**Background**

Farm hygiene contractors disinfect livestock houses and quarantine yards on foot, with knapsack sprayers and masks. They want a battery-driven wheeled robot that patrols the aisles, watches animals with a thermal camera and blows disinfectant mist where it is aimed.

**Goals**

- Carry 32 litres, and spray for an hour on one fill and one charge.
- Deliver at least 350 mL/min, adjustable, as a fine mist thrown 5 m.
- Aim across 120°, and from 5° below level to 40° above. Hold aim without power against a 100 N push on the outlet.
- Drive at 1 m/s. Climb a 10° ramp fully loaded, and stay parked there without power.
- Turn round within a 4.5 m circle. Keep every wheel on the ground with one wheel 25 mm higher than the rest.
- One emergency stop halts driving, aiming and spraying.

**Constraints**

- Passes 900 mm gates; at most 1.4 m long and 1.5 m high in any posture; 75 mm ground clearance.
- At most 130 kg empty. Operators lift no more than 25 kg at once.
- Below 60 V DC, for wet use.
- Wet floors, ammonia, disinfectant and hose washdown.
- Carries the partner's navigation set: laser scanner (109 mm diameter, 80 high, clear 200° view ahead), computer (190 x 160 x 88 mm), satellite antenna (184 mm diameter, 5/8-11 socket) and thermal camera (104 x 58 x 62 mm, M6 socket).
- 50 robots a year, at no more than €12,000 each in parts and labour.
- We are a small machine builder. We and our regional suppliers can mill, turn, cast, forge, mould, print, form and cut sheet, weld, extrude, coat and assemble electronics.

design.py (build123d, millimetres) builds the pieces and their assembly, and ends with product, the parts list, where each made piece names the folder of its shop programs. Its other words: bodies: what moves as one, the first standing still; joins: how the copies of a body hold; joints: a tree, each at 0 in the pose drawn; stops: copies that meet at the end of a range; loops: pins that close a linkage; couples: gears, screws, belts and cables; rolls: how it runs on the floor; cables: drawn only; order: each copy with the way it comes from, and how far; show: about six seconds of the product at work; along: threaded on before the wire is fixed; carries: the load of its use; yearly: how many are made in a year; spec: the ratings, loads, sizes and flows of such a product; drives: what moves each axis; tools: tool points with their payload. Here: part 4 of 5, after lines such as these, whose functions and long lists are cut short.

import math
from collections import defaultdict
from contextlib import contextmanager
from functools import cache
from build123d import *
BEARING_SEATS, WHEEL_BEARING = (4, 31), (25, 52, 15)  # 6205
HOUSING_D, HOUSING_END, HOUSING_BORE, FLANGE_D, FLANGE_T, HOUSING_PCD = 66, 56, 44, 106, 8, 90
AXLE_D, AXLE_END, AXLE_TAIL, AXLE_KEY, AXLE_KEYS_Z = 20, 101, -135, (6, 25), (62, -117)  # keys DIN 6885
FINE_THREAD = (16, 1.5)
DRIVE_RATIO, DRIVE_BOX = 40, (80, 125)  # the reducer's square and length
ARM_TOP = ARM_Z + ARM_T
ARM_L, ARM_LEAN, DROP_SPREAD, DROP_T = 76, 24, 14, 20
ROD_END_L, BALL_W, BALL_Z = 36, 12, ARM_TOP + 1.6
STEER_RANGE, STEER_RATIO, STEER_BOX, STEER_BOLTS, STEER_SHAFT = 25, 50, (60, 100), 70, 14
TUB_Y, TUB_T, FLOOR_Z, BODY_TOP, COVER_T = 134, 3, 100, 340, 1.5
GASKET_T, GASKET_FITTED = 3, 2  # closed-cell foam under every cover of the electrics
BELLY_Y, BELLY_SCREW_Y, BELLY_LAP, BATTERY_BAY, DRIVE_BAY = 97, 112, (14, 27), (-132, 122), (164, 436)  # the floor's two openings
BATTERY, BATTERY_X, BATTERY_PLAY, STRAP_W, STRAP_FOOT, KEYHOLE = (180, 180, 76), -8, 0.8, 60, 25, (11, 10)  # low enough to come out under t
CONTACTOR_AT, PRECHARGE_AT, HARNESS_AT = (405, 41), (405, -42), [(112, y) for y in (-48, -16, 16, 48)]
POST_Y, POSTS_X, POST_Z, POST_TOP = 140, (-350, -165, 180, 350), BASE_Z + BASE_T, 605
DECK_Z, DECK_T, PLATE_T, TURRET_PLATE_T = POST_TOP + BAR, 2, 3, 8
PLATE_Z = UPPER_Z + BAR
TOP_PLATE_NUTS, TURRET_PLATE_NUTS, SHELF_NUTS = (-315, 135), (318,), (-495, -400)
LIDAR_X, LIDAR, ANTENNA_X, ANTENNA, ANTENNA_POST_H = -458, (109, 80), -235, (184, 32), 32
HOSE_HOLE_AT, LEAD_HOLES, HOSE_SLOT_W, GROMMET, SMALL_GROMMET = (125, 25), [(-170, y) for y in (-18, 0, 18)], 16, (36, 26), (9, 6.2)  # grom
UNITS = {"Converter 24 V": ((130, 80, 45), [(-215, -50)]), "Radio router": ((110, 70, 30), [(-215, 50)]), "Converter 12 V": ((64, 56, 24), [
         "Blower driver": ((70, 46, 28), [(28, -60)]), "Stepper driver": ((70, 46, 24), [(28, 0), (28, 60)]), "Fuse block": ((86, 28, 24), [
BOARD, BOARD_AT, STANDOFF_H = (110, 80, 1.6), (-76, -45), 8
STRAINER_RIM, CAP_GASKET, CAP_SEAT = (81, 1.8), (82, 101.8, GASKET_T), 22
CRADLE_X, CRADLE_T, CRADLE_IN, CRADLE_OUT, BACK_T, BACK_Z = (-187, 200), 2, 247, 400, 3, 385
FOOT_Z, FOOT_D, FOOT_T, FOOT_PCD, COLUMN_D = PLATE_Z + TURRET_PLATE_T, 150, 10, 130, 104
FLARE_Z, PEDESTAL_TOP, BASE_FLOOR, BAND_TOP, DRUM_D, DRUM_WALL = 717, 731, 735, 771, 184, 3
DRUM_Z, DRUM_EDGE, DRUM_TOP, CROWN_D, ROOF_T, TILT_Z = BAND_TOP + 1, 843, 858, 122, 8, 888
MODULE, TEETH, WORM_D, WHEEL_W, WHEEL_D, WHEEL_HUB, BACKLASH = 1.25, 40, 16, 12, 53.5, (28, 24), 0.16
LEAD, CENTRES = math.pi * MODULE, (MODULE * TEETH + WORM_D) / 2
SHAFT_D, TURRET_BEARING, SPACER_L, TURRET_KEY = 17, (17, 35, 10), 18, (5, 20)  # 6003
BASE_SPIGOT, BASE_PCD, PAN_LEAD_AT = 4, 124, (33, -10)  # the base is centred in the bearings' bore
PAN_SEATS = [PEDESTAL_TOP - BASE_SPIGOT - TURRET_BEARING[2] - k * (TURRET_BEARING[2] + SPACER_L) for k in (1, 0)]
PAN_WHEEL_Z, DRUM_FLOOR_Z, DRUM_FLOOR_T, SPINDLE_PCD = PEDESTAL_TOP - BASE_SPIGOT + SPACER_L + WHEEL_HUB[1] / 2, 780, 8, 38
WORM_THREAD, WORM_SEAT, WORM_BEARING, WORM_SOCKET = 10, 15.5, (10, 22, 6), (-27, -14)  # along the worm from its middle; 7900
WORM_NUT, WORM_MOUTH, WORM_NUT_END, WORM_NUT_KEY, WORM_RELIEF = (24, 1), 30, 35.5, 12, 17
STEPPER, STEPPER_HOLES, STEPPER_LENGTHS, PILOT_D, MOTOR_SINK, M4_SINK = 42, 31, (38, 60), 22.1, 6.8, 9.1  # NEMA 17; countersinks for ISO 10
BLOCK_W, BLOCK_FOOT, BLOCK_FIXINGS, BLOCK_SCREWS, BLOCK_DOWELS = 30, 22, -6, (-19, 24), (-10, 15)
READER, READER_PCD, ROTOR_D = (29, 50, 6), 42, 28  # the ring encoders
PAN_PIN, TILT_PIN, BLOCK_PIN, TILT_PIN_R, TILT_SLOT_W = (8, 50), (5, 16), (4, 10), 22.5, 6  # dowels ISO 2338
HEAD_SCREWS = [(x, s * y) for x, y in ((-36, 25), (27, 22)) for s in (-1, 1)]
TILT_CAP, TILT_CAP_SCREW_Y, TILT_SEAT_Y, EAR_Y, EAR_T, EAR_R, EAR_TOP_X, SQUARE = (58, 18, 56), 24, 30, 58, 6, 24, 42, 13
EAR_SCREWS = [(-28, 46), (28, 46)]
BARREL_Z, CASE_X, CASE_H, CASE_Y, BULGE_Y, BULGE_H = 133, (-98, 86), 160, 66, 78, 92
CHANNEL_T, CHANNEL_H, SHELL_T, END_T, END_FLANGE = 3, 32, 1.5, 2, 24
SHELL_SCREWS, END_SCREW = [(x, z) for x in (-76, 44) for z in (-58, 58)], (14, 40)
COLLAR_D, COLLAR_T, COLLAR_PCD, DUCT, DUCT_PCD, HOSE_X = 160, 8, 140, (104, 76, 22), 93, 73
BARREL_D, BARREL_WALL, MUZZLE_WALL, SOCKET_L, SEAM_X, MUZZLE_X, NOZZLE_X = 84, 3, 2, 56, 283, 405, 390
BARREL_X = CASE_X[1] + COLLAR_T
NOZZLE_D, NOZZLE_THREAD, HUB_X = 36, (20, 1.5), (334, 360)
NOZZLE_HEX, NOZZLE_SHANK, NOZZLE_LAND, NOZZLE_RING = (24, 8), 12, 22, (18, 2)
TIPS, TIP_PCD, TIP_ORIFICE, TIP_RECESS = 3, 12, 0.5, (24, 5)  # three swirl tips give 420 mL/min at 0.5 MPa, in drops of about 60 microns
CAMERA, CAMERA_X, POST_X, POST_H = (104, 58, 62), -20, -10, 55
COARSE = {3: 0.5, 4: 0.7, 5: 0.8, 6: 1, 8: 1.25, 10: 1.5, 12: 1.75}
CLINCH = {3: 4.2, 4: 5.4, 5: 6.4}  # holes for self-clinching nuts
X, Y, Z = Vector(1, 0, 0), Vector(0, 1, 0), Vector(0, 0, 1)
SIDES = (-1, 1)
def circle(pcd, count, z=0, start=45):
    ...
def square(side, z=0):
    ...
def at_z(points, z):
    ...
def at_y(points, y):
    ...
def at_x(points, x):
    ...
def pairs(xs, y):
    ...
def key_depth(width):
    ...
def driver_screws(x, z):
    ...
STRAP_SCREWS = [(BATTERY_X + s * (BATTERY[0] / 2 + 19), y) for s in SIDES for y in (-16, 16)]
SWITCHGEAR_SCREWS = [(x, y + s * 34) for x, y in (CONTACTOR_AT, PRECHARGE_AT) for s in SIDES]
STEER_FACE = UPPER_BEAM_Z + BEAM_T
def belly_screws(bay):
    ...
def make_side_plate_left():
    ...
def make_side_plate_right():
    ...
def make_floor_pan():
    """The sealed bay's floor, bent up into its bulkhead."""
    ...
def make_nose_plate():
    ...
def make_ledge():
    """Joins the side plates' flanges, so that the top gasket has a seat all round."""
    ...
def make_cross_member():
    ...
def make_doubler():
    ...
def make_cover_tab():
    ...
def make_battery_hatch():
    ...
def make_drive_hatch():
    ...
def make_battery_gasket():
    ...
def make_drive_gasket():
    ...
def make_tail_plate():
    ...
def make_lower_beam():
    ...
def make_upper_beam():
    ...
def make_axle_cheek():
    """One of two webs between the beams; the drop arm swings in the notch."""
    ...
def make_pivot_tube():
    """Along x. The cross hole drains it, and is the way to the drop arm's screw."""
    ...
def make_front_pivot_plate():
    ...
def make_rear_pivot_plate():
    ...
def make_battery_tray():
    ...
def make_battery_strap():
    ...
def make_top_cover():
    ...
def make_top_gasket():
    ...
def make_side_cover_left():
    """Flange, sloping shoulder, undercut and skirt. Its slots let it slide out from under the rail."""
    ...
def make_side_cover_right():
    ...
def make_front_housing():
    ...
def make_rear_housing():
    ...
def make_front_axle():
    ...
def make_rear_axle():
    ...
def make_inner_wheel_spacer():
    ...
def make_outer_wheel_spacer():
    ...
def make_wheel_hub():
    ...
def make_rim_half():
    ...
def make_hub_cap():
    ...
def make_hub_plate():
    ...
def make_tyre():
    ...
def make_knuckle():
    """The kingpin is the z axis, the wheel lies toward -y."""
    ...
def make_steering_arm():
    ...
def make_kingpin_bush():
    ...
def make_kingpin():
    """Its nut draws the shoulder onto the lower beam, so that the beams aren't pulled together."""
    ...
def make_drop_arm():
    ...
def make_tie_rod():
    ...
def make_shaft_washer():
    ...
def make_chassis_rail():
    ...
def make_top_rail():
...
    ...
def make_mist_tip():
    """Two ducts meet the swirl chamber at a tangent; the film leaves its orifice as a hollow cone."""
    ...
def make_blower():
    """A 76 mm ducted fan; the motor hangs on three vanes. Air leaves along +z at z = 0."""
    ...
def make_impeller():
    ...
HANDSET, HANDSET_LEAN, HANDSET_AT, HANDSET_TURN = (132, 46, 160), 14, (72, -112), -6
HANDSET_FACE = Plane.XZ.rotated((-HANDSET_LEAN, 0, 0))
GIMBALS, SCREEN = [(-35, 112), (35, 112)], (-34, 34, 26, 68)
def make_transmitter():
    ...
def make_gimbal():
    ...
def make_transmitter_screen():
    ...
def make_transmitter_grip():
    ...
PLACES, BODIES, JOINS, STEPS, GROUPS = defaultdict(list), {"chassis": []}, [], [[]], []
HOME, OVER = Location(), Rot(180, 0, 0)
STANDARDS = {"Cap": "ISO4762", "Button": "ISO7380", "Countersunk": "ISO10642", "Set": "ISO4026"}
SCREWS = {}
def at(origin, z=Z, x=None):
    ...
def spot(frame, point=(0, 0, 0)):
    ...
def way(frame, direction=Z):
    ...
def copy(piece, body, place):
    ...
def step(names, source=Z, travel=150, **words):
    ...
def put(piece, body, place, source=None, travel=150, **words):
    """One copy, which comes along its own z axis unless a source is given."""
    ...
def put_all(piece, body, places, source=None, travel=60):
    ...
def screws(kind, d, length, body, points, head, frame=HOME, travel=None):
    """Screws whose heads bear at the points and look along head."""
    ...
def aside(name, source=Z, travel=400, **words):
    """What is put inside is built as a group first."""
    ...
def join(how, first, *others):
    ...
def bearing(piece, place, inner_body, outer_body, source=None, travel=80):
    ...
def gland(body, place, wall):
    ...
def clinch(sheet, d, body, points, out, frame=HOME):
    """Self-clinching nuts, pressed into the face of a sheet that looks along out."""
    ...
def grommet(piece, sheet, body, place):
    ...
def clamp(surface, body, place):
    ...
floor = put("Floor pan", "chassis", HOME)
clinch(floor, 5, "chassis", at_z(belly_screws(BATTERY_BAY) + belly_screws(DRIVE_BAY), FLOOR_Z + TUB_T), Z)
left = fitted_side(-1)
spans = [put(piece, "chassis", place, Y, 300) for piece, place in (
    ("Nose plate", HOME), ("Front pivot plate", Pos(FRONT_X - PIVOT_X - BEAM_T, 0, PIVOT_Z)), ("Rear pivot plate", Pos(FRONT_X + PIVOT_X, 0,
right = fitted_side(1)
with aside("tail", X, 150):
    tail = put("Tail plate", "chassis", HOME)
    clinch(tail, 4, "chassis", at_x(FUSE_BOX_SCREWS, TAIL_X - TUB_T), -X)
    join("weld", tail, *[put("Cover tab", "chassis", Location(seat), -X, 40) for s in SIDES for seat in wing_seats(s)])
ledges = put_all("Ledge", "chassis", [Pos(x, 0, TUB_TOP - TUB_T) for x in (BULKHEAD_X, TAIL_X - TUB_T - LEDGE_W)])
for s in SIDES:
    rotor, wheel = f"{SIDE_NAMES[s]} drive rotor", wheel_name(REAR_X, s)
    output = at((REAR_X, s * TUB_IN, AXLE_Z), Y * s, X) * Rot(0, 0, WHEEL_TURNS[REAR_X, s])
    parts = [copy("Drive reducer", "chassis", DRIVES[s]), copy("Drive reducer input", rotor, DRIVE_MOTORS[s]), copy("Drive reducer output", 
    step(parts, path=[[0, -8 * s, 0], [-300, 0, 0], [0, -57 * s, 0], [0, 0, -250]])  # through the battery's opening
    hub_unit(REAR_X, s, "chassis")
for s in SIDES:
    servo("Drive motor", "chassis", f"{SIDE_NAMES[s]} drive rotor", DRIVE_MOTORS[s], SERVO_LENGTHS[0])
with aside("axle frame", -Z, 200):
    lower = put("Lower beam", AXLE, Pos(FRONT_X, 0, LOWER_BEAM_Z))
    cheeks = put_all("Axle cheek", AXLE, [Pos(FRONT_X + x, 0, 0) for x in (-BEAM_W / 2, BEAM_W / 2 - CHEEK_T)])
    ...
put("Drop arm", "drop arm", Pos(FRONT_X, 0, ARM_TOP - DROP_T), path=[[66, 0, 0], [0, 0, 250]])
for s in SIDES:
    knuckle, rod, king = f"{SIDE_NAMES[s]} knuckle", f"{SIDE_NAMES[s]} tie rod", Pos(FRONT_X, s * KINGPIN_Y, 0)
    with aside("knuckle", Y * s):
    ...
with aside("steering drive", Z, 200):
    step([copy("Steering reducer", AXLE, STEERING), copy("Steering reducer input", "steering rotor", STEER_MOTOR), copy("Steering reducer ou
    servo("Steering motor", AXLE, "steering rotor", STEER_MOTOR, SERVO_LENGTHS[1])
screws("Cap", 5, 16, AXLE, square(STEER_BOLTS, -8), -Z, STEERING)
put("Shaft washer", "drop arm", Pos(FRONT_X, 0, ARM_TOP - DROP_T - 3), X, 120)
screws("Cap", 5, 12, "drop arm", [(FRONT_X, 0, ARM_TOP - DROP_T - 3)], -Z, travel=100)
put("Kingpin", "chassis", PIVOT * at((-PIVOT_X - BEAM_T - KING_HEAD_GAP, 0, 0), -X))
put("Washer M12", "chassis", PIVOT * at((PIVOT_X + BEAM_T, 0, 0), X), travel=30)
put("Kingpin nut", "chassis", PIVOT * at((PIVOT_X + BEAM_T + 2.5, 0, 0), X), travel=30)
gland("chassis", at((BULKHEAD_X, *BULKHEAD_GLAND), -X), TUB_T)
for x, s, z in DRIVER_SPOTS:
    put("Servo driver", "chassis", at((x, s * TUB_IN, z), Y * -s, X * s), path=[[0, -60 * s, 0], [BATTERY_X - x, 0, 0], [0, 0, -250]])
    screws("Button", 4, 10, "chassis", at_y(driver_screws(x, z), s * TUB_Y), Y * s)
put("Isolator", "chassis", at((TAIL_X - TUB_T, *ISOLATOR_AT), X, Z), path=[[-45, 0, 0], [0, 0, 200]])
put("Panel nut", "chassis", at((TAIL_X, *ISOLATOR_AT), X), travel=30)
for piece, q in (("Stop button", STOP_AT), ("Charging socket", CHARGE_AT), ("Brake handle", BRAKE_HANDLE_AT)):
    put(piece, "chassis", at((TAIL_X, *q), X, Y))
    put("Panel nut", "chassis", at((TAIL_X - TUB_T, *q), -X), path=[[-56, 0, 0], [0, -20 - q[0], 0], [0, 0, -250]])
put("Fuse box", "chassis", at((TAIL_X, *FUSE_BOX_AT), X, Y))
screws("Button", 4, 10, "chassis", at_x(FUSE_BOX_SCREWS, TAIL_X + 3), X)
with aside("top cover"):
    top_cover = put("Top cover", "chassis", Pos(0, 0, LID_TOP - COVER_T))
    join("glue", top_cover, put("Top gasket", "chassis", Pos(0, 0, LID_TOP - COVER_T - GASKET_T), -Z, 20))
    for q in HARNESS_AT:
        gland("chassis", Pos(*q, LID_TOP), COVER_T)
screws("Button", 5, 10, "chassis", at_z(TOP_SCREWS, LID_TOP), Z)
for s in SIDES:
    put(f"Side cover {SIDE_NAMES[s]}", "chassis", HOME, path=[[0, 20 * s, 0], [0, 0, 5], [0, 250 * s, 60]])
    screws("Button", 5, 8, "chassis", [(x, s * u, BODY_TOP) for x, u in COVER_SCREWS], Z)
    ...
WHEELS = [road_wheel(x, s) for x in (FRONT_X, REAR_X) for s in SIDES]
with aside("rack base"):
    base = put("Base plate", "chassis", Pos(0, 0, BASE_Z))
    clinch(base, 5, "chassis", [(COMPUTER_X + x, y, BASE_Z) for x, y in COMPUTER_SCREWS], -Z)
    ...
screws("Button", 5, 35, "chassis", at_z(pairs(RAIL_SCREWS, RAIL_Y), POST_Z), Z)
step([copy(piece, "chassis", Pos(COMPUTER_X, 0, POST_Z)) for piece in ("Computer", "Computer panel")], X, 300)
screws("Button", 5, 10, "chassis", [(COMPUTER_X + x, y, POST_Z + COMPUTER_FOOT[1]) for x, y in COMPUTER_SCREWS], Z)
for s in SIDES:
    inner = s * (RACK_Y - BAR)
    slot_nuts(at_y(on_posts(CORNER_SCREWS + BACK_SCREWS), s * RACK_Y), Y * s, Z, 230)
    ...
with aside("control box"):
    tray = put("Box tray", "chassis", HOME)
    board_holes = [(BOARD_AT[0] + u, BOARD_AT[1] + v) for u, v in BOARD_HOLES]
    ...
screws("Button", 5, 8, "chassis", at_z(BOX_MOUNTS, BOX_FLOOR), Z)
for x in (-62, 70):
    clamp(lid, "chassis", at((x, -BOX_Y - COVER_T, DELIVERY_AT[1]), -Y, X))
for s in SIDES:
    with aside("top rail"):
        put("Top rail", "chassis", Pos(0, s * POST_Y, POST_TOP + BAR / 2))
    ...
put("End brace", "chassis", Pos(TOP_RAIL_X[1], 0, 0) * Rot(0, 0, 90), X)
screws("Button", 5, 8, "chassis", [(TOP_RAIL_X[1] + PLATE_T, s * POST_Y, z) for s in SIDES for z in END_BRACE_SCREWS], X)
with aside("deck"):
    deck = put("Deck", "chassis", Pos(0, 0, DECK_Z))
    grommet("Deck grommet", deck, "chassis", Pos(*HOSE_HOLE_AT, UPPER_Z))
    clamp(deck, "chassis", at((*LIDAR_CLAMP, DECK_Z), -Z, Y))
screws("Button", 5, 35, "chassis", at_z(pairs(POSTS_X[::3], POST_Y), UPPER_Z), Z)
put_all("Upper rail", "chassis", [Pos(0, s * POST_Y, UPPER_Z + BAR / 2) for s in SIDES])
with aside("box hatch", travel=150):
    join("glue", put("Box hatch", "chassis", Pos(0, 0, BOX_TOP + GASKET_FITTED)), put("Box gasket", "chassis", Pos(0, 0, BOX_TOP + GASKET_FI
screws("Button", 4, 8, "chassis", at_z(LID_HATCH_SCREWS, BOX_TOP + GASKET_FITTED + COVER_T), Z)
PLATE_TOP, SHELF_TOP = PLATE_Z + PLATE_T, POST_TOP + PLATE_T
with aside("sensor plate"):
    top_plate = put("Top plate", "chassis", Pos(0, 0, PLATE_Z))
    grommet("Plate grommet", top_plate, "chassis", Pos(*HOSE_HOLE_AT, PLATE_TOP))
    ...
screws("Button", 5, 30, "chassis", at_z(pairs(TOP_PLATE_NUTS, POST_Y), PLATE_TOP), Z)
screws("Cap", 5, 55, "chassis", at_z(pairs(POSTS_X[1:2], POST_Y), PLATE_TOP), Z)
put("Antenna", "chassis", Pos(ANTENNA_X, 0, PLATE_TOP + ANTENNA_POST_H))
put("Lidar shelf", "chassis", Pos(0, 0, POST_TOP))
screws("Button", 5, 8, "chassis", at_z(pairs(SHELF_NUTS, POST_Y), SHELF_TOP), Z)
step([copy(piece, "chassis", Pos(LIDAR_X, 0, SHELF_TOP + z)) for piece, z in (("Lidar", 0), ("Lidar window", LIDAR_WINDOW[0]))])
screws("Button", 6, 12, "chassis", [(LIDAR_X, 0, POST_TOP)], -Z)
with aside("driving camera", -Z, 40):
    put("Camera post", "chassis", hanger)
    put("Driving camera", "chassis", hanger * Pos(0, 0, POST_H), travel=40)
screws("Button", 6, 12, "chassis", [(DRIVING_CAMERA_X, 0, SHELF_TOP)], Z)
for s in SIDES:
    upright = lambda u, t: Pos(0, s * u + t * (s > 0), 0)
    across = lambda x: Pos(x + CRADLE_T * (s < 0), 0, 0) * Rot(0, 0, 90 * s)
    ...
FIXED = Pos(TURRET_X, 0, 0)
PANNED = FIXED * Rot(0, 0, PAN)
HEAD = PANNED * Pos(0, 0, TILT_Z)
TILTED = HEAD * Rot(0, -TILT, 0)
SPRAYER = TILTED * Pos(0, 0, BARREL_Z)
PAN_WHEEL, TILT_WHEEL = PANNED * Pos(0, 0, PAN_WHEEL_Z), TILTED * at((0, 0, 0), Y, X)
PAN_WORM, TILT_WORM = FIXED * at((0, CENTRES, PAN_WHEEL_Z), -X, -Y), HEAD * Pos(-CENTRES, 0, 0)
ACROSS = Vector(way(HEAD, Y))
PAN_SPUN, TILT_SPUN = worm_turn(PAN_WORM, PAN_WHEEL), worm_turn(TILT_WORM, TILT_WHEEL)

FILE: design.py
def worm_bearing(frame, end, mouth, rotor, carrier):
    """The bearing at one end of the worm; it comes in by the mouth at that end or the other."""
    bearing("Worm bearing", frame * (HOME if end > 0 else OVER) * Pos(0, 0, WORM_SEAT), rotor, carrier, way(frame, Z * mouth))


def stepper(motor, frame, spun, face, rotor, carrier):
    step([copy(motor, carrier, frame * Pos(0, 0, face)), copy(motor + " shaft", rotor, spun * Pos(0, 0, face))], way(frame, -Z), 100)


def encoder(frame, shaft, carrier):
    """The reader's back lies on z = 0 of the frame; the magnet ring is a spacer in the shaft's stack."""
    parts = copy("Encoder reader", carrier, frame * Pos(0, 0, -READER[2])), copy("Encoder ring", shaft, frame * Pos(0, 0, -READER[2]))
    step(list(parts), way(frame, -Z), 50)
    screws("Cap", 3, 12, carrier, at_z(READER_SCREWS, -READER[2]), -Z, frame)


def turret_key(body, frame):
    put("Turret key", body, frame * Pos(SHAFT_D / 2 - key_depth(TURRET_KEY[0]), 0, 0), way(frame, X), 30)

# Spindle and tilt shaft are a push fit, h6, in their bearings: the nut and the two end screws clamp each stack.
with aside("turret"):
    put("Pedestal", "chassis", FIXED)
    bearing("Turret bearing", FIXED * Pos(0, 0, PAN_SEATS[0]), "drum", "chassis")
    put("Pan spacer", "chassis", FIXED * Pos(0, 0, PAN_SEATS[1] - SPACER_L))
    put("Shaft spacer", "drum", FIXED * Pos(0, 0, PAN_SEATS[1] - SPACER_L))
    bearing("Turret bearing", FIXED * Pos(0, 0, PAN_SEATS[1]), "drum", "chassis")
    encoder(FIXED * Pos(0, 0, CEILING_Z), "drum", "chassis")
    with aside("pan base"):
        put("Pan base", "chassis", FIXED)
        with aside("pan drive", Z, 100):
            worm_block = put("Worm block", "chassis", PAN_WORM)
            join("press", worm_block, *put_all("Block dowel", "chassis", [FIXED * Pos(q) * Pos(0, 0, 0.5) for q in on_base(BLOCK_DOWELS)], -Z, 20))
            worm_bearing(PAN_WORM, -1, 1, "pan worm", "chassis")
            put("Worm", "pan worm", PAN_SPUN, travel=80)
            worm_bearing(PAN_WORM, 1, 1, "pan worm", "chassis")
            put("Worm nut", "chassis", PAN_WORM, travel=30)
            stepper("Pan motor", PAN_WORM, PAN_SPUN, -WORM_MOUTH, "pan worm", "chassis")
            screws("Cap", 3, 10, "chassis", square(STEPPER_HOLES, MOTOR_FLANGE - WORM_MOUTH), Z, PAN_WORM)
        screws("Countersunk", 4, 10, "chassis", on_base(BLOCK_SCREWS), -Z, FIXED)
    put_all("Stud nut M6", "chassis", [FIXED * Pos(*q, FLARE_Z) * OVER for q in BASE_SCREWS], travel=20)
    pan_stops = screws("Cap", 6, 30, "chassis", at_z(BASE_SCREWS, BASE_FLOOR), Z, FIXED)
    put("Shaft spacer", "drum", FIXED * Pos(0, 0, PEDESTAL_TOP - BASE_SPIGOT))
    put("Worm wheel", "drum", PAN_WHEEL, path=[[0, -6, 0], [0, 0, 60]])
    with aside("spindle", Z, 150):
        put("Pan spindle", "drum", PANNED)
        turret_key("drum", PAN_WHEEL)
    put("Shaft nut", "drum", FIXED * Pos(0, 0, PAN_SEATS[0] - SPACER_L) * OVER, travel=50)
    with aside("drum floor"):
        drum_floor = put("Drum floor", "drum", PANNED * Pos(0, 0, DRUM_FLOOR_Z))
        join("press", drum_floor, put("Pan stop pin", "drum", PANNED * Pos(*PAN_PIN_AT, DRUM_FLOOR_Z + DRUM_FLOOR_T - PAN_PIN[1]), -Z, 30))
    screws("Countersunk", 4, 16, "drum", circle(SPINDLE_PCD, 4, DRUM_FLOOR_Z + DRUM_FLOOR_T - 0.07), Z, PANNED)
    with aside("drum"):
        put("Drum", "drum", PANNED)
        stepper("Tilt motor", TILT_WORM, TILT_SPUN, DRUM_TOP - ROOF_T - TILT_Z, "tilt worm", "drum")
        screws("Countersunk", 3, 12, "drum", at_z(TILT_MOTOR_SCREWS, DRUM_TOP - 0.04), Z, PANNED)
        with aside("tilt head"):
            put("Tilt head", "drum", HEAD)
            worm_bearing(TILT_WORM, 1, -1, "tilt worm", "drum")
            put("Worm wheel", "sprayer", TILT_WHEEL, travel=80)
            put("Worm", "tilt worm", TILT_SPUN, -Z, 60, lead=round(LEAD, 4), at=spot(TILT_WORM))
            worm_bearing(TILT_WORM, -1, -1, "tilt worm", "drum")
            put("Worm nut", "drum", TILT_WORM * OVER, travel=30)
        screws("Cap", 4, 14, "drum", at_z(HEAD_SCREWS, DRUM_TOP - ROOF_T), -Z, PANNED)
        with aside("tilt shaft", ACROSS, 150):
            put("Tilt shaft", "sprayer", TILT_WHEEL)
            turret_key("sprayer", TILT_WHEEL)
        for s in SIDES:
            side = HEAD * at((0, 0, 0), Y * s, Z if s > 0 else X)
            with aside("tilt cap", ACROSS * s, 80):
                cap = put("Encoder cap" if s > 0 else "Tilt cap", "drum", side)
                if s > 0:
                    encoder(side * Pos(0, 0, TILT_CAP[1]), "sprayer", "drum")
                else:
                    put("Shaft spacer", "sprayer", side * Pos(0, 0, WHEEL_HUB[1] / 2), -ACROSS * s, 40)
                    join("press", cap, put("Tilt stop pin", "drum", side * Pos(TILT_PIN_AT) * Pos(0, 0, -TILT_PIN_SINK), travel=20))
                rings = bearing("Turret bearing", side * Pos(0, 0, TILT_SEAT_Y), "sprayer", "drum")
                join("press", cap, rings[1], put("Tilt seal", "drum", side * Pos(0, 0, TILT_CAP[2] - 7)))
            put("Shaft spacer", "sprayer", side * Pos(0, 0, EAR_Y - SPACER_L))
        for q, inward in TILT_CAP_SCREWS:
            screws("Button", 4, 12, "drum", [q], -inward, HEAD)
        for s in SIDES:
            put("Tilt ear", "sprayer", TILTED * Rot(0, 0, 90 + 90 * s), ACROSS * s)
            put("Shaft washer", "sprayer", TILTED * at((0, s * (EAR_Y + EAR_T), 0), Y * s))
            screws("Button", 5, 12, "sprayer", [(0, s * (EAR_Y + EAR_T + 3), 0)], Y * s, TILTED)
    for x, y, z in DRUM_SCREWS:
        screws("Button", 3, 10, "drum", [(x, y, z)], Vector(x, y), PANNED)
    put("Turret plate", "chassis", Pos(0, 0, PLATE_Z), -Z)
    for x, y, z in circle(FOOT_PCD, 4, FOOT_Z + FOOT_T, 0):
        put("Foot nut", "chassis", FIXED * Pos(x, y, z), Vector(x, y).normalized(), 60)
    screws("Cap", 8, 30, "chassis", circle(FOOT_PCD, 4, PLATE_Z, 0), -Z, FIXED)
screws("Button", 5, 35, "chassis", at_z(pairs(TURRET_PLATE_NUTS, POST_Y), FOOT_Z), Z)
screws("Cap", 5, 60, "chassis", at_z(pairs(POSTS_X[2:3], POST_Y), FOOT_Z), Z)

# ---- Sprayer
UP, AHEAD, ALONG = Vector(way(SPRAYER)), Vector(way(SPRAYER, X)), SPRAYER * at((0, 0, 0), X, Y)
BLOWER, HOSE_CLAMP = ALONG * Pos(0, 0, CASE_X[1] - DUCT[2]), (-68, -48)


def end_plate(piece, frame):
    plate = put(piece, "sprayer", frame)
    for s in SIDES:
        clinch(plate, 4, "sprayer", at_z(pairs([-END_SCREW[0]], END_SCREW[1]), s * (CASE_H / 2 - CHANNEL_T - END_T)), Z * -s, frame)
    return plate


def channel(piece, frame):
    plate = put(piece, "sprayer", frame)
    for s in SIDES:
        clinch(plate, 4, "sprayer", at_y([q for q in SHELL_SCREWS if q[1] < 0], s * (CASE_Y - SHELL_T - CHANNEL_T)), Y * -s, frame)
    return plate


with aside("cannon", UP):
    front = SPRAYER * Pos(CASE_X[1], 0, 0)
    clinch(end_plate("Sprayer front", front), 3, "sprayer", at_x(COLLAR_NUTS, -END_T), -X, front)
    put("Collar", "sprayer", ALONG * Pos(0, 0, CASE_X[1]))
    screws("Button", 3, 12, "sprayer", at_z(COLLAR_NUTS, BARREL_X), Z, ALONG)
    put("Barrel socket", "sprayer", ALONG * Pos(0, 0, BARREL_X))
    step([copy("Blower", "sprayer", BLOWER), copy("Blower impeller", "impeller", BLOWER)], -AHEAD)
    screws("Cap", 4, 45, "sprayer", circle(DUCT_PCD, 4, -4), -Z, BLOWER)
    with aside("barrel", AHEAD):
        muzzle = put("Muzzle", "sprayer", ALONG)
        with aside("nozzle", AHEAD):
            put("Nozzle", "sprayer", ALONG)
            put("Nozzle O-ring", "sprayer", ALONG * Pos(0, 0, RING_X))
        put("Nozzle nut", "sprayer", ALONG * Pos(0, 0, HUB_X[0]) * OVER)
        with aside("nozzle cap", AHEAD):
            put("Nozzle cap", "sprayer", ALONG)
            put_all("Mist tip", "sprayer", [ALONG * Pos(q) for q in circle(TIP_PCD, TIPS, TIP_SEAT, 0)], travel=20)
        join("glue", muzzle, put("Barrel", "sprayer", ALONG * Pos(0, 0, BARREL_X), -AHEAD))  # epoxy
    for out in (X, -Y):
        screws("Set", 5, 8, "sprayer", [out * (BARREL_D / 2 + 8) + Z * (BARREL_X + SOCKET_SCREW_Z)], out, ALONG)
    with aside("floor", -UP):
        case_floor = channel("Sprayer floor", SPRAYER)
        clamp(case_floor, "sprayer", SPRAYER * Pos(*HOSE_CLAMP, -CASE_H / 2) * OVER)
    grommet("Floor grommet", case_floor, "sprayer", SPRAYER * Pos(HOSE_X, 0, -CASE_H / 2) * OVER)
    with aside("grille", UP):
        grille = SPRAYER * Pos(CASE_X[0], 0, 0) * Rot(0, 0, 180)
        end_plate("Intake grille", grille)
        for q in GRILLE_GLANDS:
            gland("sprayer", grille * at((0, *q), X), END_T)
    screws("Button", 4, 8, "sprayer", at_z(END_SCREWS, -CASE_H / 2), -Z, SPRAYER)
screws("Button", 5, 10, "sprayer", [(x, s * u, CHANNEL_T - CASE_H / 2) for x, u in EAR_SCREWS for s in SIDES], Z, SPRAYER, 180)
with aside("roof", UP):
    grommet("Roof grommet", channel("Sprayer roof", SPRAYER * OVER), "sprayer", SPRAYER * Pos(*CAMERA_LEAD_AT, CASE_H / 2))
    put("Camera post", "sprayer", SPRAYER * Pos(POST_X, 0, CASE_H / 2))
    screws("Button", 6, 12, "sprayer", [(POST_X, 0, CASE_H / 2 - CHANNEL_T)], -Z, SPRAYER)
screws("Button", 4, 8, "sprayer", at_z(END_SCREWS, CASE_H / 2), Z, SPRAYER)
eye = SPRAYER * Pos(POST_X, 0, CASE_H / 2 + POST_H)
step([copy("Thermal camera", "sprayer", eye), copy("Thermal lens", "sprayer", eye * at((CAMERA[0] / 2 + CAMERA_X - POST_X - LENS_DEPTH, 0, LENS_HEIGHT * CAMERA[2]), X))], UP)
for s in SIDES:
    put("Sprayer shell", "sprayer", SPRAYER * (OVER if s > 0 else HOME), ACROSS * s)
    screws("Button", 4, 8, "sprayer", at_y(SHELL_SCREWS, s * CASE_Y), Y * s, SPRAYER)

# ---- The two hatches in the belly go in last, pushed in from the side with the robot on its wheels
HATCH_TOP = FLOOR_Z - GASKET_FITTED
UNDER = HATCH_TOP - TUB_T
with aside("drive hatch", path=[[0, 0, -90], [-300, 0, 0], [0, -600, 0]]):
    hatch = put("Drive hatch", "chassis", Pos(0, 0, UNDER))
    join("press", hatch, *put_all("Stud M4", "chassis", [Pos(*q, UNDER) for q in SWITCHGEAR_SCREWS], -Z, 20))
    join("glue", hatch, put("Drive gasket", "chassis", Pos(0, 0, HATCH_TOP), travel=30))
    for piece, q in (("Contactor", CONTACTOR_AT), ("Precharge relay", PRECHARGE_AT)):
        put(piece, "chassis", Pos(*q, HATCH_TOP))
    put_all("Stud nut M4", "chassis", [Pos(*q, HATCH_TOP + 4) for q in SWITCHGEAR_SCREWS])
screws("Button", 5, 12, "chassis", at_z(belly_screws(DRIVE_BAY), UNDER), -Z)
with aside("battery hatch", path=[[0, 0, -92], [0, -600, 0]]):
    hatch = put("Battery hatch", "chassis", Pos(0, 0, UNDER))
    join("press", hatch, *put_all("Stud M6", "chassis", [Pos(*q, UNDER) for q in STRAP_SCREWS], -Z, 20))
    join("weld", hatch, put("Battery tray", "chassis", Pos(BATTERY_X, 0, HATCH_TOP)))
    join("glue", hatch, put("Battery gasket", "chassis", Pos(0, 0, HATCH_TOP), travel=50))
    battery = put("Battery", "chassis", Pos(BATTERY_X, 0, HATCH_TOP + CRADLE_T))
    join("glue", battery, put("Battery pad", "chassis", Pos(BATTERY_X, 0, HATCH_TOP + CRADLE_T + BATTERY[2])))
    put("Battery strap", "chassis", Pos(BATTERY_X, 0, HATCH_TOP))
    put_all("Stud nut M6", "chassis", [Pos(*q, HATCH_TOP + CRADLE_T) for q in STRAP_SCREWS])
screws("Button", 5, 16, "chassis", at_z(belly_screws(BATTERY_BAY), UNDER), -Z)

# ---- The hand transmitter stands on the top plate
handset = Pos(*HANDSET_AT, PLATE_TOP) * Rot(0, 0, HANDSET_TURN)
front = handset * Location(HANDSET_FACE)
step([copy("Transmitter", "chassis", handset), copy("Transmitter screen", "chassis", front * Pos(0, 0, -1)), *[copy("Transmitter gimbal", "chassis", front * Pos(q)) for q in GIMBALS],
      *[copy("Transmitter grip", "chassis", front * Pos(s * HANDSET[0] / 2, 70, -HANDSET[1] / 2) * Rot(0, 90 - 90 * s, 0)) for s in SIDES]], path=[[0, 0, 10], [0, -15, 0], [0, 0, 140], [0, -400, 0]])
join("rests", "Transmitter-1", top_plate)


def copies(piece, shape):
    return [place * shape for place in PLACES[piece]]


if __name__ == "__main__":
    assembly = Compound(children=[
        *copies("Floor pan", make_floor_pan()),  # Floor pan
        *copies("Clinch nut M5", make_clinch_nut(5, 8.7, 2)),  # Clinch nut M5
        *copies("Side plate left", make_side_plate_left()),  # Side plate left
        *copies("Doubler", make_doubler()),  # Doubler
        *copies("Nose plate", make_nose_plate()),  # Nose plate
        *copies("Front pivot plate", make_front_pivot_plate()),  # Front pivot plate
        *copies("Rear pivot plate", make_rear_pivot_plate()),  # Rear pivot plate
        *copies("Cross member", make_cross_member()),  # Cross member
        *copies("Lower beam", make_lower_beam()),  # Lower beam
        *copies("Axle cheek", make_axle_cheek()),  # Axle cheek
        *copies("Pivot tube", make_pivot_tube()),  # Pivot tube
        *copies("Upper beam", make_upper_beam()),  # Upper beam
        *copies("Side plate right", make_side_plate_right()),  # Side plate right
        *copies("Tail plate", make_tail_plate()),  # Tail plate
        *copies("Cover tab", make_cover_tab()),  # Cover tab
        *copies("Ledge", make_ledge()),  # Ledge
        *copies("Drive reducer", make_drive_reducer()),  # Drive reducer
        *copies("Drive reducer input", make_reducer_input(DRIVE_BOX)),  # Drive reducer input
        *copies("Drive reducer output", make_drive_output()),  # Drive reducer output
        *copies("Rear housing", make_rear_housing()),  # Rear housing
        *copies("Wheel bearing inner", make_bearing_ring(WHEEL_BEARING, False)),  # Wheel bearing inner
        *copies("Wheel bearing outer", make_bearing_ring(WHEEL_BEARING, True)),  # Wheel bearing outer
        *copies("Outer wheel spacer", make_outer_wheel_spacer()),  # Outer wheel spacer
        *copies("Inner wheel spacer", make_inner_wheel_spacer()),  # Inner wheel spacer
        *copies("Circlip", make_circlip()),  # Circlip
        *copies("Rear axle", make_rear_axle()),  # Rear axle
        *copies("Axle key", make_key(AXLE_KEY)),  # Axle key
        *copies("Wheel seal", make_seal(32, 52, 7)),  # Wheel seal
        *copies("Wheel hub", make_wheel_hub()),  # Wheel hub
        *copies("Washer M16", make_ring(17, 30, 3)),  # Washer M16
        *copies("Shaft nut", make_nut(16, 24, 8)),  # Shaft nut
        *copies("Drive motor", make_servo(SERVO_LENGTHS[0], True)),  # Drive motor
        *copies("Drive motor shaft", make_servo_shaft()),  # Drive motor shaft
        *copies("Steering reducer", make_steering_reducer()),  # Steering reducer
        *copies("Steering reducer input", make_reducer_input(STEER_BOX)),  # Steering reducer input
        *copies("Steering reducer output", make_steering_output()),  # Steering reducer output
        *copies("Drop arm", make_drop_arm()),  # Drop arm
        *copies("Shaft washer", make_shaft_washer()),  # Shaft washer
        *copies("Knuckle", make_knuckle()),  # Knuckle
        *copies("Steering arm", make_steering_arm()),  # Steering arm
        *copies("Kingpin bush", make_kingpin_bush()),  # Kingpin bush
        *copies("Kingpin", make_kingpin()),  # Kingpin
        *copies("Washer M12", make_ring(13, 24, 2.5)),  # Washer M12
        *copies("Kingpin nut", make_nut(12, 18, 10.8, 3.6)),  # Kingpin nut
        *copies("Washer M8", make_ring(8.4, 16, 1.6)),  # Washer M8
        *copies("Tie rod", make_tie_rod()),  # Tie rod
        *copies("Lock nut M8", make_nut(8, 13, 4)),  # Lock nut M8
        *copies("Rod end", make_rod_end()),  # Rod end
        *copies("Rod end ball", make_rod_end_ball()),  # Rod end ball
        *copies("Front housing", make_front_housing()),  # Front housing
        *copies("Front axle", make_front_axle()),  # Front axle
        *copies("Steering motor", make_servo(SERVO_LENGTHS[1])),  # Steering motor
        *copies("Steering motor shaft", make_servo_shaft()),  # Steering motor shaft
        *copies("Servo driver", make_servo_driver()),  # Servo driver
        *copies("Stop button", make_panel_part(36, 26, 42)),  # Stop button
        *copies("Panel nut", make_nut(22, 27, 6)),  # Panel nut
        *copies("Isolator", make_isolator()),  # Isolator
        *copies("Charging socket", make_panel_part(24, 10, 30)),  # Charging socket
        *copies("Brake handle", make_brake_handle()),  # Brake handle
        *copies("Fuse box", make_fuse_box()),  # Fuse box
        *copies("Top cover", make_top_cover()),  # Top cover
        *copies("Top gasket", make_top_gasket()),  # Top gasket
        *copies("Cable gland", make_gland()),  # Cable gland
        *copies("Gland nut", make_nut(16, 22, 5)),  # Gland nut
        *copies("Side cover left", make_side_cover_left()),  # Side cover left
        *copies("Chassis rail", make_chassis_rail()),  # Chassis rail
        *copies("End cap", make_end_cap()),  # End cap
        *copies("Side cover right", make_side_cover_right()),  # Side cover right
        *copies("Tyre", make_tyre()),  # Tyre
        *copies("Rim half", make_rim_half()),  # Rim half
        *copies("Hub cap", make_hub_cap()),  # Hub cap
        *copies("Hub plate", make_hub_plate()),  # Hub plate
        *copies("Base plate", make_base_plate()),  # Base plate
        *copies("Cable clamp", make_cable_clamp()),  # Cable clamp
        *copies("Post", make_post()),  # Post
        *copies("Rubber mount", make_rubber_mount()),  # Rubber mount
        *copies("Computer", make_computer()),  # Computer
        *copies("Computer panel", make_computer_panel()),  # Computer panel
        *copies("Slot nut", make_slot_nut()),  # Slot nut
        *copies("Shelf rail", make_shelf_rail()),  # Shelf rail
        *copies("Shelf brace", make_shelf_brace()),  # Shelf brace
        *copies("Box tray", make_box_tray()),  # Box tray
        *copies("Standoff", make_ring(3, 4.2, STANDOFF_H)),  # Standoff
        *copies("Clinch nut M4", make_clinch_nut(4, 7.9, 2)),  # Clinch nut M4
        *copies("Converter 24 V", make_unit(UNITS["Converter 24 V"][0])),  # Converter 24 V
        *copies("Radio router", make_unit(UNITS["Radio router"][0])),  # Radio router
        *copies("Converter 12 V", make_unit(UNITS["Converter 12 V"][0])),  # Converter 12 V
        *copies("Blower driver", make_unit(UNITS["Blower driver"][0])),  # Blower driver
        *copies("Stepper driver", make_unit(UNITS["Stepper driver"][0])),  # Stepper driver
        *copies("Fuse block", make_unit(UNITS["Fuse block"][0])),  # Fuse block
        *copies("Sprayer board", make_sprayer_board()),  # Sprayer board
        *copies("Box lid", make_box_lid()),  # Box lid
        *copies("Top rail", make_top_rail()),  # Top rail
        *copies("Corner brace", make_corner_brace()),  # Corner brace
        *copies("End brace", make_end_brace()),  # End brace
        *copies("Deck", make_deck()),  # Deck
        *copies("Deck grommet", make_grommet(GROMMET, DECK_T)),  # Deck grommet
        *copies("Upper rail", make_upper_rail()),  # Upper rail
        *copies("Box hatch", make_box_hatch()),  # Box hatch
        *copies("Box gasket", make_box_gasket()),  # Box gasket
        *copies("Top plate", make_top_plate()),  # Top plate
        *copies("Plate grommet", make_grommet(GROMMET, PLATE_T)),  # Plate grommet
        *copies("Antenna post", make_antenna_post()),  # Antenna post
        *copies("Air sensor", make_air_sensor()),  # Air sensor
        *copies("Antenna", make_antenna()),  # Antenna
        *copies("Lidar shelf", make_lidar_shelf()),  # Lidar shelf
        *copies("Lidar", make_lidar()),  # Lidar
        *copies("Lidar window", make_ring(LIDAR[0] - 12, LIDAR[0] - 1, LIDAR_WINDOW[1] - LIDAR_WINDOW[0])),  # Lidar window
        *copies("Camera post", make_camera_post()),  # Camera post
        *copies("Driving camera", make_camera((50, 44, 46), 0, 28)),  # Driving camera
        *copies("Cradle web", make_cradle_web()),  # Cradle web
        *copies("Cradle floor", make_cradle_floor()),  # Cradle floor
        *copies("Cradle key", make_cradle_key()),  # Cradle key
        *copies("Cradle front wall", make_cradle_front_wall()),  # Cradle front wall
        *copies("Cradle rear wall", make_cradle_rear_wall()),  # Cradle rear wall
        *copies("Cradle back", make_cradle_back()),  # Cradle back
        *copies("Cradle truss", make_cradle_truss()),  # Cradle truss
        *copies("Pump", make_pump()),  # Pump
        *copies("Solenoid valve", make_valve()),  # Solenoid valve
        *copies("Tank", make_tank()),  # Tank
        *copies("Stop block", make_stop_block()),  # Stop block
        *copies("Thumb screw", make_thumb_screw()),  # Thumb screw
        *copies("Outlet grommet", make_outlet_grommet()),  # Outlet grommet
        *copies("Suction head", make_suction_head()),  # Suction head
        *copies("Hose coupling", make_hose_coupling()),  # Hose coupling
        *copies("Filler strainer", make_strainer()),  # Filler strainer
        *copies("Cap gasket", make_ring(*CAP_GASKET)),  # Cap gasket
        *copies("Tank cap", make_tank_cap()),  # Tank cap
        *copies("Pedestal", make_pedestal()),  # Pedestal
        *copies("Turret bearing inner", make_bearing_ring(TURRET_BEARING, False)),  # Turret bearing inner
        *copies("Turret bearing outer", make_bearing_ring(TURRET_BEARING, True)),  # Turret bearing outer
        *copies("Pan spacer", make_pan_spacer()),  # Pan spacer
        *copies("Shaft spacer", make_shaft_spacer()),  # Shaft spacer
        *copies("Encoder reader", make_encoder_reader()),  # Encoder reader
        *copies("Encoder ring", make_ring(SHAFT_D + 0.02, ROTOR_D, SPACER_L)),  # Encoder ring
        *copies("Pan base", make_pan_base()),  # Pan base

        *copies("Pan motor", make_stepper(STEPPER_LENGTHS[0])),  # Pan motor
        *copies("Pan motor shaft", make_stepper_shaft()),  # Pan motor shaft
        *copies("Worm", make_worm()),  # Worm
        *copies("Worm bearing inner", make_angular_ring(WORM_BEARING, False)),  # Worm bearing inner
        *copies("Worm bearing outer", make_angular_ring(WORM_BEARING, True)),  # Worm bearing outer
        *copies("Worm nut", make_worm_nut()),  # Worm nut
        *copies("Worm block", make_worm_block()),  # Worm block
        *copies("Block dowel", make_dowel(BLOCK_PIN)),  # Block dowel
        *copies("Worm wheel", make_worm_wheel()),  # Worm wheel
        *copies("Pan spindle", make_pan_spindle()),  # Pan spindle
        *copies("Turret key", make_key(TURRET_KEY)),  # Turret key
        *copies("Drum floor", make_drum_floor()),  # Drum floor
        *copies("Pan stop pin", make_dowel(PAN_PIN)),  # Pan stop pin
        *copies("Drum", make_drum()),  # Drum
        *copies("Tilt motor", make_stepper(STEPPER_LENGTHS[1])),  # Tilt motor
        *copies("Tilt motor shaft", make_stepper_shaft()),  # Tilt motor shaft
        *copies("Tilt head", make_tilt_head()),  # Tilt head
        *copies("Tilt shaft", make_tilt_shaft()),  # Tilt shaft
        *copies("Tilt cap", make_tilt_cap()),  # Tilt cap
        *copies("Encoder cap", make_encoder_cap()),  # Encoder cap
        *copies("Tilt stop pin", make_dowel(TILT_PIN)),  # Tilt stop pin
        *copies("Tilt seal", make_seal(22, 35, 7)),  # Tilt seal
        *copies("Tilt ear", make_tilt_ear()),  # Tilt ear
        *copies("Turret plate", make_turret_plate()),  # Turret plate
        *copies("Foot nut", make_nut(8, 13, 6.8, 2.4)),  # Foot nut
        *copies("Sprayer front", make_sprayer_front()),  # Sprayer front
        *copies("Clinch nut M3", make_clinch_nut(3, 6.3, 1.5)),  # Clinch nut M3
        *copies("Collar", make_collar()),  # Collar
        *copies("Barrel socket", make_barrel_socket()),  # Barrel socket
        *copies("Blower", make_blower()),  # Blower
        *copies("Blower impeller", make_impeller()),  # Blower impeller
        *copies("Muzzle", make_muzzle()),  # Muzzle
        *copies("Nozzle", make_nozzle()),  # Nozzle
        *copies("Nozzle O-ring", make_o_ring(*NOZZLE_RING)),  # Nozzle O-ring
        *copies("Nozzle nut", make_nut(12, 18, 6)),  # Nozzle nut
        *copies("Nozzle cap", make_nozzle_cap()),  # Nozzle cap
        *copies("Mist tip", make_mist_tip()),  # Mist tip
        *copies("Barrel", make_barrel()),  # Barrel
        *copies("Sprayer floor", make_sprayer_floor()),  # Sprayer floor
        *copies("Floor grommet", make_grommet(SMALL_GROMMET, CHANNEL_T + END_T)),  # Floor grommet
        *copies("Intake grille", make_intake_grille()),  # Intake grille
        *copies("Sprayer roof", make_sprayer_roof()),  # Sprayer roof
        *copies("Roof grommet", make_grommet(SMALL_GROMMET, CHANNEL_T)),  # Roof grommet
        *copies("Thermal camera", make_camera(CAMERA, POST_X - CAMERA_X, THERMAL_LENS)),  # Thermal camera
        *copies("Thermal lens", make_lens(THERMAL_LENS - 9)),  # Thermal lens
        *copies("Sprayer shell", make_sprayer_shell()),  # Sprayer shell
        *copies("Drive hatch", make_drive_hatch()),  # Drive hatch
        *copies("Drive gasket", make_drive_gasket()),  # Drive gasket
        *copies("Stud M4", make_stud(4)),  # Stud M4
        *copies("Contactor", make_switchgear(58, 26, (-16, 0))),  # Contactor
        *copies("Precharge relay", make_switchgear(30, 5)),  # Precharge relay
        *copies("Stud nut M4", make_nut(4, 7, 3.2, 1.8)),  # Stud nut M4
        *copies("Battery hatch", make_battery_hatch()),  # Battery hatch
        *copies("Battery gasket", make_battery_gasket()),  # Battery gasket
        *copies("Stud M6", make_stud(6)),  # Stud M6
        *copies("Battery tray", make_battery_tray()),  # Battery tray
        *copies("Battery", make_battery()),  # Battery
        *copies("Battery pad", make_battery_pad()),  # Battery pad
        *copies("Battery strap", make_battery_strap()),  # Battery strap
        *copies("Stud nut M6", make_nut(6, 10, 5.2, 1.8)),  # Stud nut M6
        *copies("Transmitter", make_transmitter()),  # Transmitter
        *copies("Transmitter screen", make_transmitter_screen()),  # Transmitter screen
        *copies("Transmitter gimbal", make_gimbal()),  # Transmitter gimbal
        *copies("Transmitter grip", make_transmitter_grip()),  # Transmitter grip
        *copies("Button screw M3x6", make_screw("Button", 3, 6)),  # Button screw M3x6
        *copies("Button screw M3x10", make_screw("Button", 3, 10)),  # Button screw M3x10
        *copies("Button screw M3x12", make_screw("Button", 3, 12)),  # Button screw M3x12
        *copies("Button screw M4x8", make_screw("Button", 4, 8)),  # Button screw M4x8
        *copies("Button screw M4x10", make_screw("Button", 4, 10)),  # Button screw M4x10
        *copies("Button screw M4x12", make_screw("Button", 4, 12)),  # Button screw M4x12
        *copies("Button screw M5x8", make_screw("Button", 5, 8)),  # Button screw M5x8
        *copies("Button screw M5x10", make_screw("Button", 5, 10)),  # Button screw M5x10
        *copies("Button screw M5x12", make_screw("Button", 5, 12)),  # Button screw M5x12
        *copies("Button screw M5x16", make_screw("Button", 5, 16)),  # Button screw M5x16
        *copies("Button screw M5x30", make_screw("Button", 5, 30)),  # Button screw M5x30
        *copies("Button screw M5x35", make_screw("Button", 5, 35)),  # Button screw M5x35
        *copies("Button screw M6x12", make_screw("Button", 6, 12)),  # Button screw M6x12
        *copies("Cap screw M3x10", make_screw("Cap", 3, 10)),  # Cap screw M3x10
        *copies("Cap screw M3x12", make_screw("Cap", 3, 12)),  # Cap screw M3x12
        *copies("Cap screw M4x14", make_screw("Cap", 4, 14)),  # Cap screw M4x14
        *copies("Cap screw M4x45", make_screw("Cap", 4, 45)),  # Cap screw M4x45
        *copies("Cap screw M5x12", make_screw("Cap", 5, 12)),  # Cap screw M5x12
        *copies("Cap screw M5x16", make_screw("Cap", 5, 16)),  # Cap screw M5x16
        *copies("Cap screw M5x20", make_screw("Cap", 5, 20)),  # Cap screw M5x20
        *copies("Cap screw M5x55", make_screw("Cap", 5, 55)),  # Cap screw M5x55
        *copies("Cap screw M5x60", make_screw("Cap", 5, 60)),  # Cap screw M5x60
        *copies("Cap screw M6x20", make_screw("Cap", 6, 20)),  # Cap screw M6x20
        *copies("Cap screw M6x30", make_screw("Cap", 6, 30)),  # Cap screw M6x30
        *copies("Cap screw M8x16", make_screw("Cap", 8, 16)),  # Cap screw M8x16
        *copies("Cap screw M8x25", make_screw("Cap", 8, 25)),  # Cap screw M8x25
        *copies("Cap screw M8x30", make_screw("Cap", 8, 30)),  # Cap screw M8x30
        *copies("Cap screw M10x16", make_screw("Cap", 10, 16)),  # Cap screw M10x16
        *copies("Countersunk screw M3x12", make_screw("Countersunk", 3, 12)),  # Countersunk screw M3x12
        *copies("Countersunk screw M4x10", make_screw("Countersunk", 4, 10)),  # Countersunk screw M4x10
        *copies("Countersunk screw M4x16", make_screw("Countersunk", 4, 16)),  # Countersunk screw M4x16
        *copies("Set screw M5x8", make_screw("Set", 5, 8)),  # Set screw M5x8
    ])


# ================================================================ Product

STEEL, SHAFT_STEEL, STAINLESS, SHEET, BILLET, PROFILE = "mild steel S235", "steel C45", "stainless steel 303", "aluminium 5052-H32", "aluminium 6061-T6", "aluminium 6063-T6"
BLACK, WHITE, GREY, SILVER = "#17181a paint", "#e9edf3 paint", "#45474b paint", "aluminium"
MADE = {
    (STEEL, BLACK): ["Floor pan", "Battery hatch", "Drive hatch", "Battery tray", "Side plate left", "Side plate right", "Tail plate", "Nose plate", "Ledge", "Cross member", "Doubler", "Cover tab",
                     "Front pivot plate", "Rear pivot plate", "Axle cheek", "Pivot tube", "Cradle web", "Cradle floor", "Cradle key", "Cradle front wall", "Cradle rear wall", "Cradle back", "Cradle truss"],
    ("structural steel S355", BLACK): ["Lower beam", "Upper beam"],
    (STEEL, "zinc steel"): ["Battery strap"],
    ("structural steel S355", "zinc steel"): ["Steering arm", "Drop arm"],
    ("steel DC01", BLACK): ["Rim half"],
    (SHAFT_STEEL, "zinc steel"): ["Front axle", "Rear axle", "Kingpin", "Tie rod"],
    (SHAFT_STEEL, "steel"): ["Pan spindle"],
    ("case-hardening steel 16MnCr5", "steel"): ["Worm"],
    (STAINLESS, "stainless steel"): ["Inner wheel spacer", "Shaft spacer", "Tilt shaft", "Worm nut"],
    (STAINLESS, "blackened steel"): ["Shaft washer"],
    ("stainless steel 316", "stainless steel"): ["Nozzle"],
    ("phosphor bronze", "bronze"): ["Kingpin bush"],
    (SHEET, WHITE): ["Top cover", "Side cover left", "Side cover right", "Base plate"],
    (SHEET, GREY): ["Deck", "Top plate", "Lidar shelf"],
    (SHEET, "#b9babd paint"): ["Box tray", "Box lid", "Box hatch"],
    (SHEET, BLACK): ["Corner brace", "Shelf brace", "End brace", "Turret plate", "Sprayer floor", "Sprayer roof", "Sprayer shell", "Sprayer front", "Intake grille"],
    (SHEET, "#a8281e paint"): ["Hub plate"],
    (SHEET, SILVER): ["Tilt ear", "Drum floor"],
    (BILLET, BLACK): ["Front housing", "Rear housing", "Hub cap", "Knuckle", "Pedestal", "Pan base", "Antenna post", "Camera post"],
    (BILLET, "#2c2d31 paint"): ["Barrel", "Barrel socket"],
    (BILLET, SILVER): ["Outer wheel spacer", "Pan spacer", "Worm block", "Drum", "Tilt head", "Tilt cap", "Encoder cap", "Collar"],
    ("aluminium 7075-T6", "black anodised aluminium"): ["Wheel hub"],
    (PROFILE, SILVER): ["Chassis rail", "Post", "Top rail", "Upper rail", "Shelf rail"],
    ("PP", "#ff4a12 plastic"): ["Tank"],
    ("PP", "#1b1b1d plastic"): ["Tank cap", "Stop block"],
    ("foam", "black rubber"): ["Top gasket", "Battery gasket", "Drive gasket", "Box gasket"],
    ("PP", "#e0463c plastic"): ["Nozzle cap"],
    ("PA12", "#2c2d31 plastic"): ["Muzzle"],
    ("FR4", "green"): ["Sprayer board"],
}


def thread(male, d, start, end, pitch=None):
    return {"male": male, "d": d, "pitch": pitch or COARSE[d], "from": list(start), "to": list(end)}


def tapped(points, direction, d, depth):
    return [thread(False, d, q, Vector(q) + direction * depth) for q in points]


def axial(male, size, start, end):
    return [thread(male, size[0], (0, 0, start), (0, 0, end), size[1])]


def bought(name, material, finish, grams, threads=()):
    return {"bought": name, "material": material, "finish": finish, "grams": grams, **({"threads": list(threads)} if threads else {})}


def motor_threads(size):
    z, x = reducer_axis(size)
    return tapped([(x, a, z + b) for a, b, _ in SERVO_HOLES], -X, 5, 14)


PLASTIC, ORIGIN = "black plastic", [(0, 0, 0)]
DRIVE_MOTOR = "servo motor 48 V 400 W 3000 rpm 1.27 Nm with encoder and 24 V 1.5 Nm spring-applied brake with hand release by Bowden cable"
STEERING_MOTOR = "servo motor 48 V 200 W 3000 rpm 0.64 Nm, IP65, with multi-turn absolute encoder"
DRIVE_REDUCER, STEERING_REDUCER = f"right-angle planetary reducer 80, {DRIVE_RATIO}:1, hollow keyed output", f"right-angle planetary reducer 60, {STEER_RATIO}:1, IP65, keyed shaft"
PAN_MOTOR, TILT_MOTOR = "stepper motor NEMA 17 x 38, 24 V 1.7 A 0.4 Nm", "stepper motor NEMA 17 x 60, 24 V 2 A 0.68 Nm"
ENCODER, WORM_RACE = "absolute magnetic ring encoder 5 V, 14 bit, SSI, bore 17", "angular contact ball bearing 7900, 10 x 22 x 6"
FAN, ROD_END, SCANNER, PC, RADIO = "brushless fan motor 24 V 400 W 27000 rpm with 76 mm duct and impeller", "rod end SI8 M8", "16-line lidar 12 V 12 W", "fanless navigation computer 12 V 40 W", "hand radio transmitter 2.4 GHz"
THERMAL, ELBOW = "thermal camera 4 W, PoE Ethernet", "tank elbow with dip tube, 0.15 mm foot filter and thumb-latch quick coupling for 10 mm hose"
PANEL_THREAD = axial(True, (22, 1.5), 0, -16)
BOUGHT = {
    **{piece: {"bought": f"{STANDARDS[kind]} M{d}x{length}", "finish": "stainless steel"} for piece, (kind, d, length) in SCREWS.items()},
    **{f"{piece} {part}": {"bought": f"BEARING {size}"} for piece, size in (("Wheel bearing", 6205), ("Turret bearing", 6003)) for part in ("inner", "outer")},
    **{f"Washer M{d}": {"bought": f"ISO7089 M{d}"} for d in (8, 12, 16)},
    "Shaft nut": {"bought": "ISO4035 M16x1.5"}, "Kingpin nut": {"bought": "ISO10511 M12"}, "Foot nut": {"bought": "ISO10511 M8"}, "Lock nut M8": {"bought": "ISO4035 M8"},
    "Nozzle nut": {"bought": "ISO4035 M12", "finish": "stainless steel"},
    **{piece: {"bought": f"ISO2338 {d}x{length}"} for piece, (d, length) in (("Pan stop pin", PAN_PIN), ("Tilt stop pin", TILT_PIN), ("Block dowel", BLOCK_PIN))},
    **{f"Clinch nut M{d}": {"bought": f"CLINCH M{d}"} for d in CLINCH},
    **{f"Stud M{d}": {"bought": f"STUD M{d}x{STUD_L}"} for d in (4, 6)}, **{f"Stud nut M{d}": {"bought": f"ISO10511 M{d}"} for d in (4, 6)},
    "Worm wheel": bought("throated worm wheel, bronze CuSn12Ni, module 1.25, 40 teeth, for a 16 mm right-hand worm, keyed bore 17", "phosphor bronze", "bronze", 225),
    "Worm bearing inner": bought(WORM_RACE, "steel", "steel", 3.4), "Worm bearing outer": bought(WORM_RACE, "steel", "steel", 7),
    "Encoder reader": bought(ENCODER, "PBT-GF30", PLASTIC, 14), "Encoder ring": bought(ENCODER, "stainless steel", "stainless steel", 50),
    "Mist tip": bought("hollow-cone swirl mist tip M5, 0.5 mm orifice, 140 mL/min at 0.5 MPa, with its sealing ring", "PP", "#e0463c plastic", 0.3, [thread(True, 5, (0, 0, 0), (0, 0, -5.5))]),
    "Cable gland": {"bought": "GLAND M16"}, "Standoff": {"bought": "STANDOFF M3x8"}, "Nozzle O-ring": {"bought": "ORING 18x2", "material": "rubber EPDM"},
    "Gland nut": bought("gland lock nut M16x1.5", "PA6", PLASTIC, 2, axial(False, FINE_THREAD, 0, 5)),
    "Panel nut": bought("panel lock nut M22x1.5", "PA6", PLASTIC, 3, axial(False, (22, 1.5), 0, 6)),
    "Slot nut": bought("T-slot nut M5, slot 6", "steel", "zinc steel", 2, [thread(False, 5, (0, 0, -0.6), (0, 0, -5.4))]),
    "Roof grommet": bought("grommet 9 / 6 for 3 mm", "rubber EPDM", "black rubber", 0.4), "Floor grommet": bought("grommet 9 / 6 for 5 mm", "rubber EPDM", "black rubber", 0.5),
    "Plate grommet": bought("grommet 36 / 26 for 3 mm", "rubber EPDM", "black rubber", 4.5), "Deck grommet": bought("grommet 36 / 26 for 2 mm", "rubber EPDM", "black rubber", 4),
    "Outlet grommet": bought("top-hat tank grommet 24 / 17", "rubber EPDM", "black rubber", 2.8), "Cable clamp": bought("self-adhesive cable clamp 20 x 20 with tie", "PA6", PLASTIC, 1.4),
    "Battery pad": bought("self-adhesive foam pad 160 x 56 x 6", "foam", "black rubber", 7),
    "End cap": bought("profile end cap 20 x 20", "PA6", PLASTIC, 1.5),
    "Circlip": {**bought("circlip DIN 472 52 x 2", "spring steel", "blackened steel", 9), "flexible": True},
    "Wheel seal": bought("shaft lip seal 32 x 52 x 7", "rubber NBR", "black rubber", 14), "Tilt seal": bought("shaft lip seal 22 x 35 x 7", "rubber NBR", "black rubber", 7),
    "Axle key": bought("parallel key DIN 6885 A 6 x 6 x 25", "steel", "steel", 7), "Turret key": bought("parallel key DIN 6885 A 5 x 5 x 20", "steel", "steel", 3.7),
    "Tyre": bought("flat-free tyre 316 x 125 for a six-inch rim", "rubber NR", "#202125 rubber", 2600),
    "Drive motor": bought(DRIVE_MOTOR, "aluminium", BLACK, 1750), "Drive motor shaft": bought(DRIVE_MOTOR, "steel", "steel", 190),
    "Steering motor": bought(STEERING_MOTOR, "aluminium", BLACK, 800), "Steering motor shaft": bought(STEERING_MOTOR, "steel", "steel", 190),
    "Drive reducer": bought(DRIVE_REDUCER, "aluminium", SILVER, 3200, tapped(circle(HOUSING_PCD, 4), -Z, 6, 16) + motor_threads(DRIVE_BOX)),
    "Drive reducer input": bought(DRIVE_REDUCER, "steel", "steel", 100), "Drive reducer output": bought(DRIVE_REDUCER, "steel", "steel", 450),
    "Steering reducer": bought(STEERING_REDUCER, "aluminium", SILVER, 1400, motor_threads(STEER_BOX)), "Steering reducer input": bought(STEERING_REDUCER, "steel", "steel", 90),
    "Steering reducer output": bought(STEERING_REDUCER, "steel", "steel", 450, tapped([(0, 0, STEER_FACE - ARM_TOP + DROP_T - 0.5)], -Z, 5, 13)),
    "Rod end": bought(ROD_END, "steel", "zinc steel", 36, tapped([(ROD_END_L, 0, 0)], -X, 8, 16)), "Rod end ball": bought(ROD_END, "steel", "steel", 10),
    "Battery": bought("lithium battery pack 48 V 20 Ah, 52 cells 21700, 60 A, 100 A peak, with protection board, thermistor and keyed plug", "ABS", "#23406e plastic", 4800),
    "Servo driver": bought("servo driver 48 V 15 A, 45 A peak, CAN, with a brake output that switches a 24 V input", "aluminium", BLACK, 420, tapped(at_z(driver_screws(0, 0), 0), Z, 4, 10)),
    "Contactor": bought("DC contactor 100 A, 48 V coil", "PBT-GF30", PLASTIC, 380),
    "Precharge relay": bought("precharge relay 48 V with 47 ohm resistor and a delayed output for the contactor's coil", "PA6", PLASTIC, 70),
    "Fuse box": bought("sealed panel fuse box 58 V with minus bar: 60 A main fuse, branch fuses 25, 25, 20, 15, 5 and 2 A", "PA6", PLASTIC, 190),
    "Fuse block": bought("blade fuse block 32 V, two supplies, with minus bar: 25, 5, 5, 5, 3 A and 5, 5 A", "PA6", PLASTIC, 80),
    "Stop button": bought("emergency stop switch 22 mm, latching, two normally closed contacts", "PA6", "#c0201c plastic", 55, PANEL_THREAD),
    "Isolator": bought("key isolator switch 60 V 100 A with M8 studs", "PA6", PLASTIC, 170, axial(True, (22, 1.5), 0, 11)), "Charging socket": bought("charging socket 60 V 10 A with cap", "PA6", PLASTIC, 30, PANEL_THREAD),
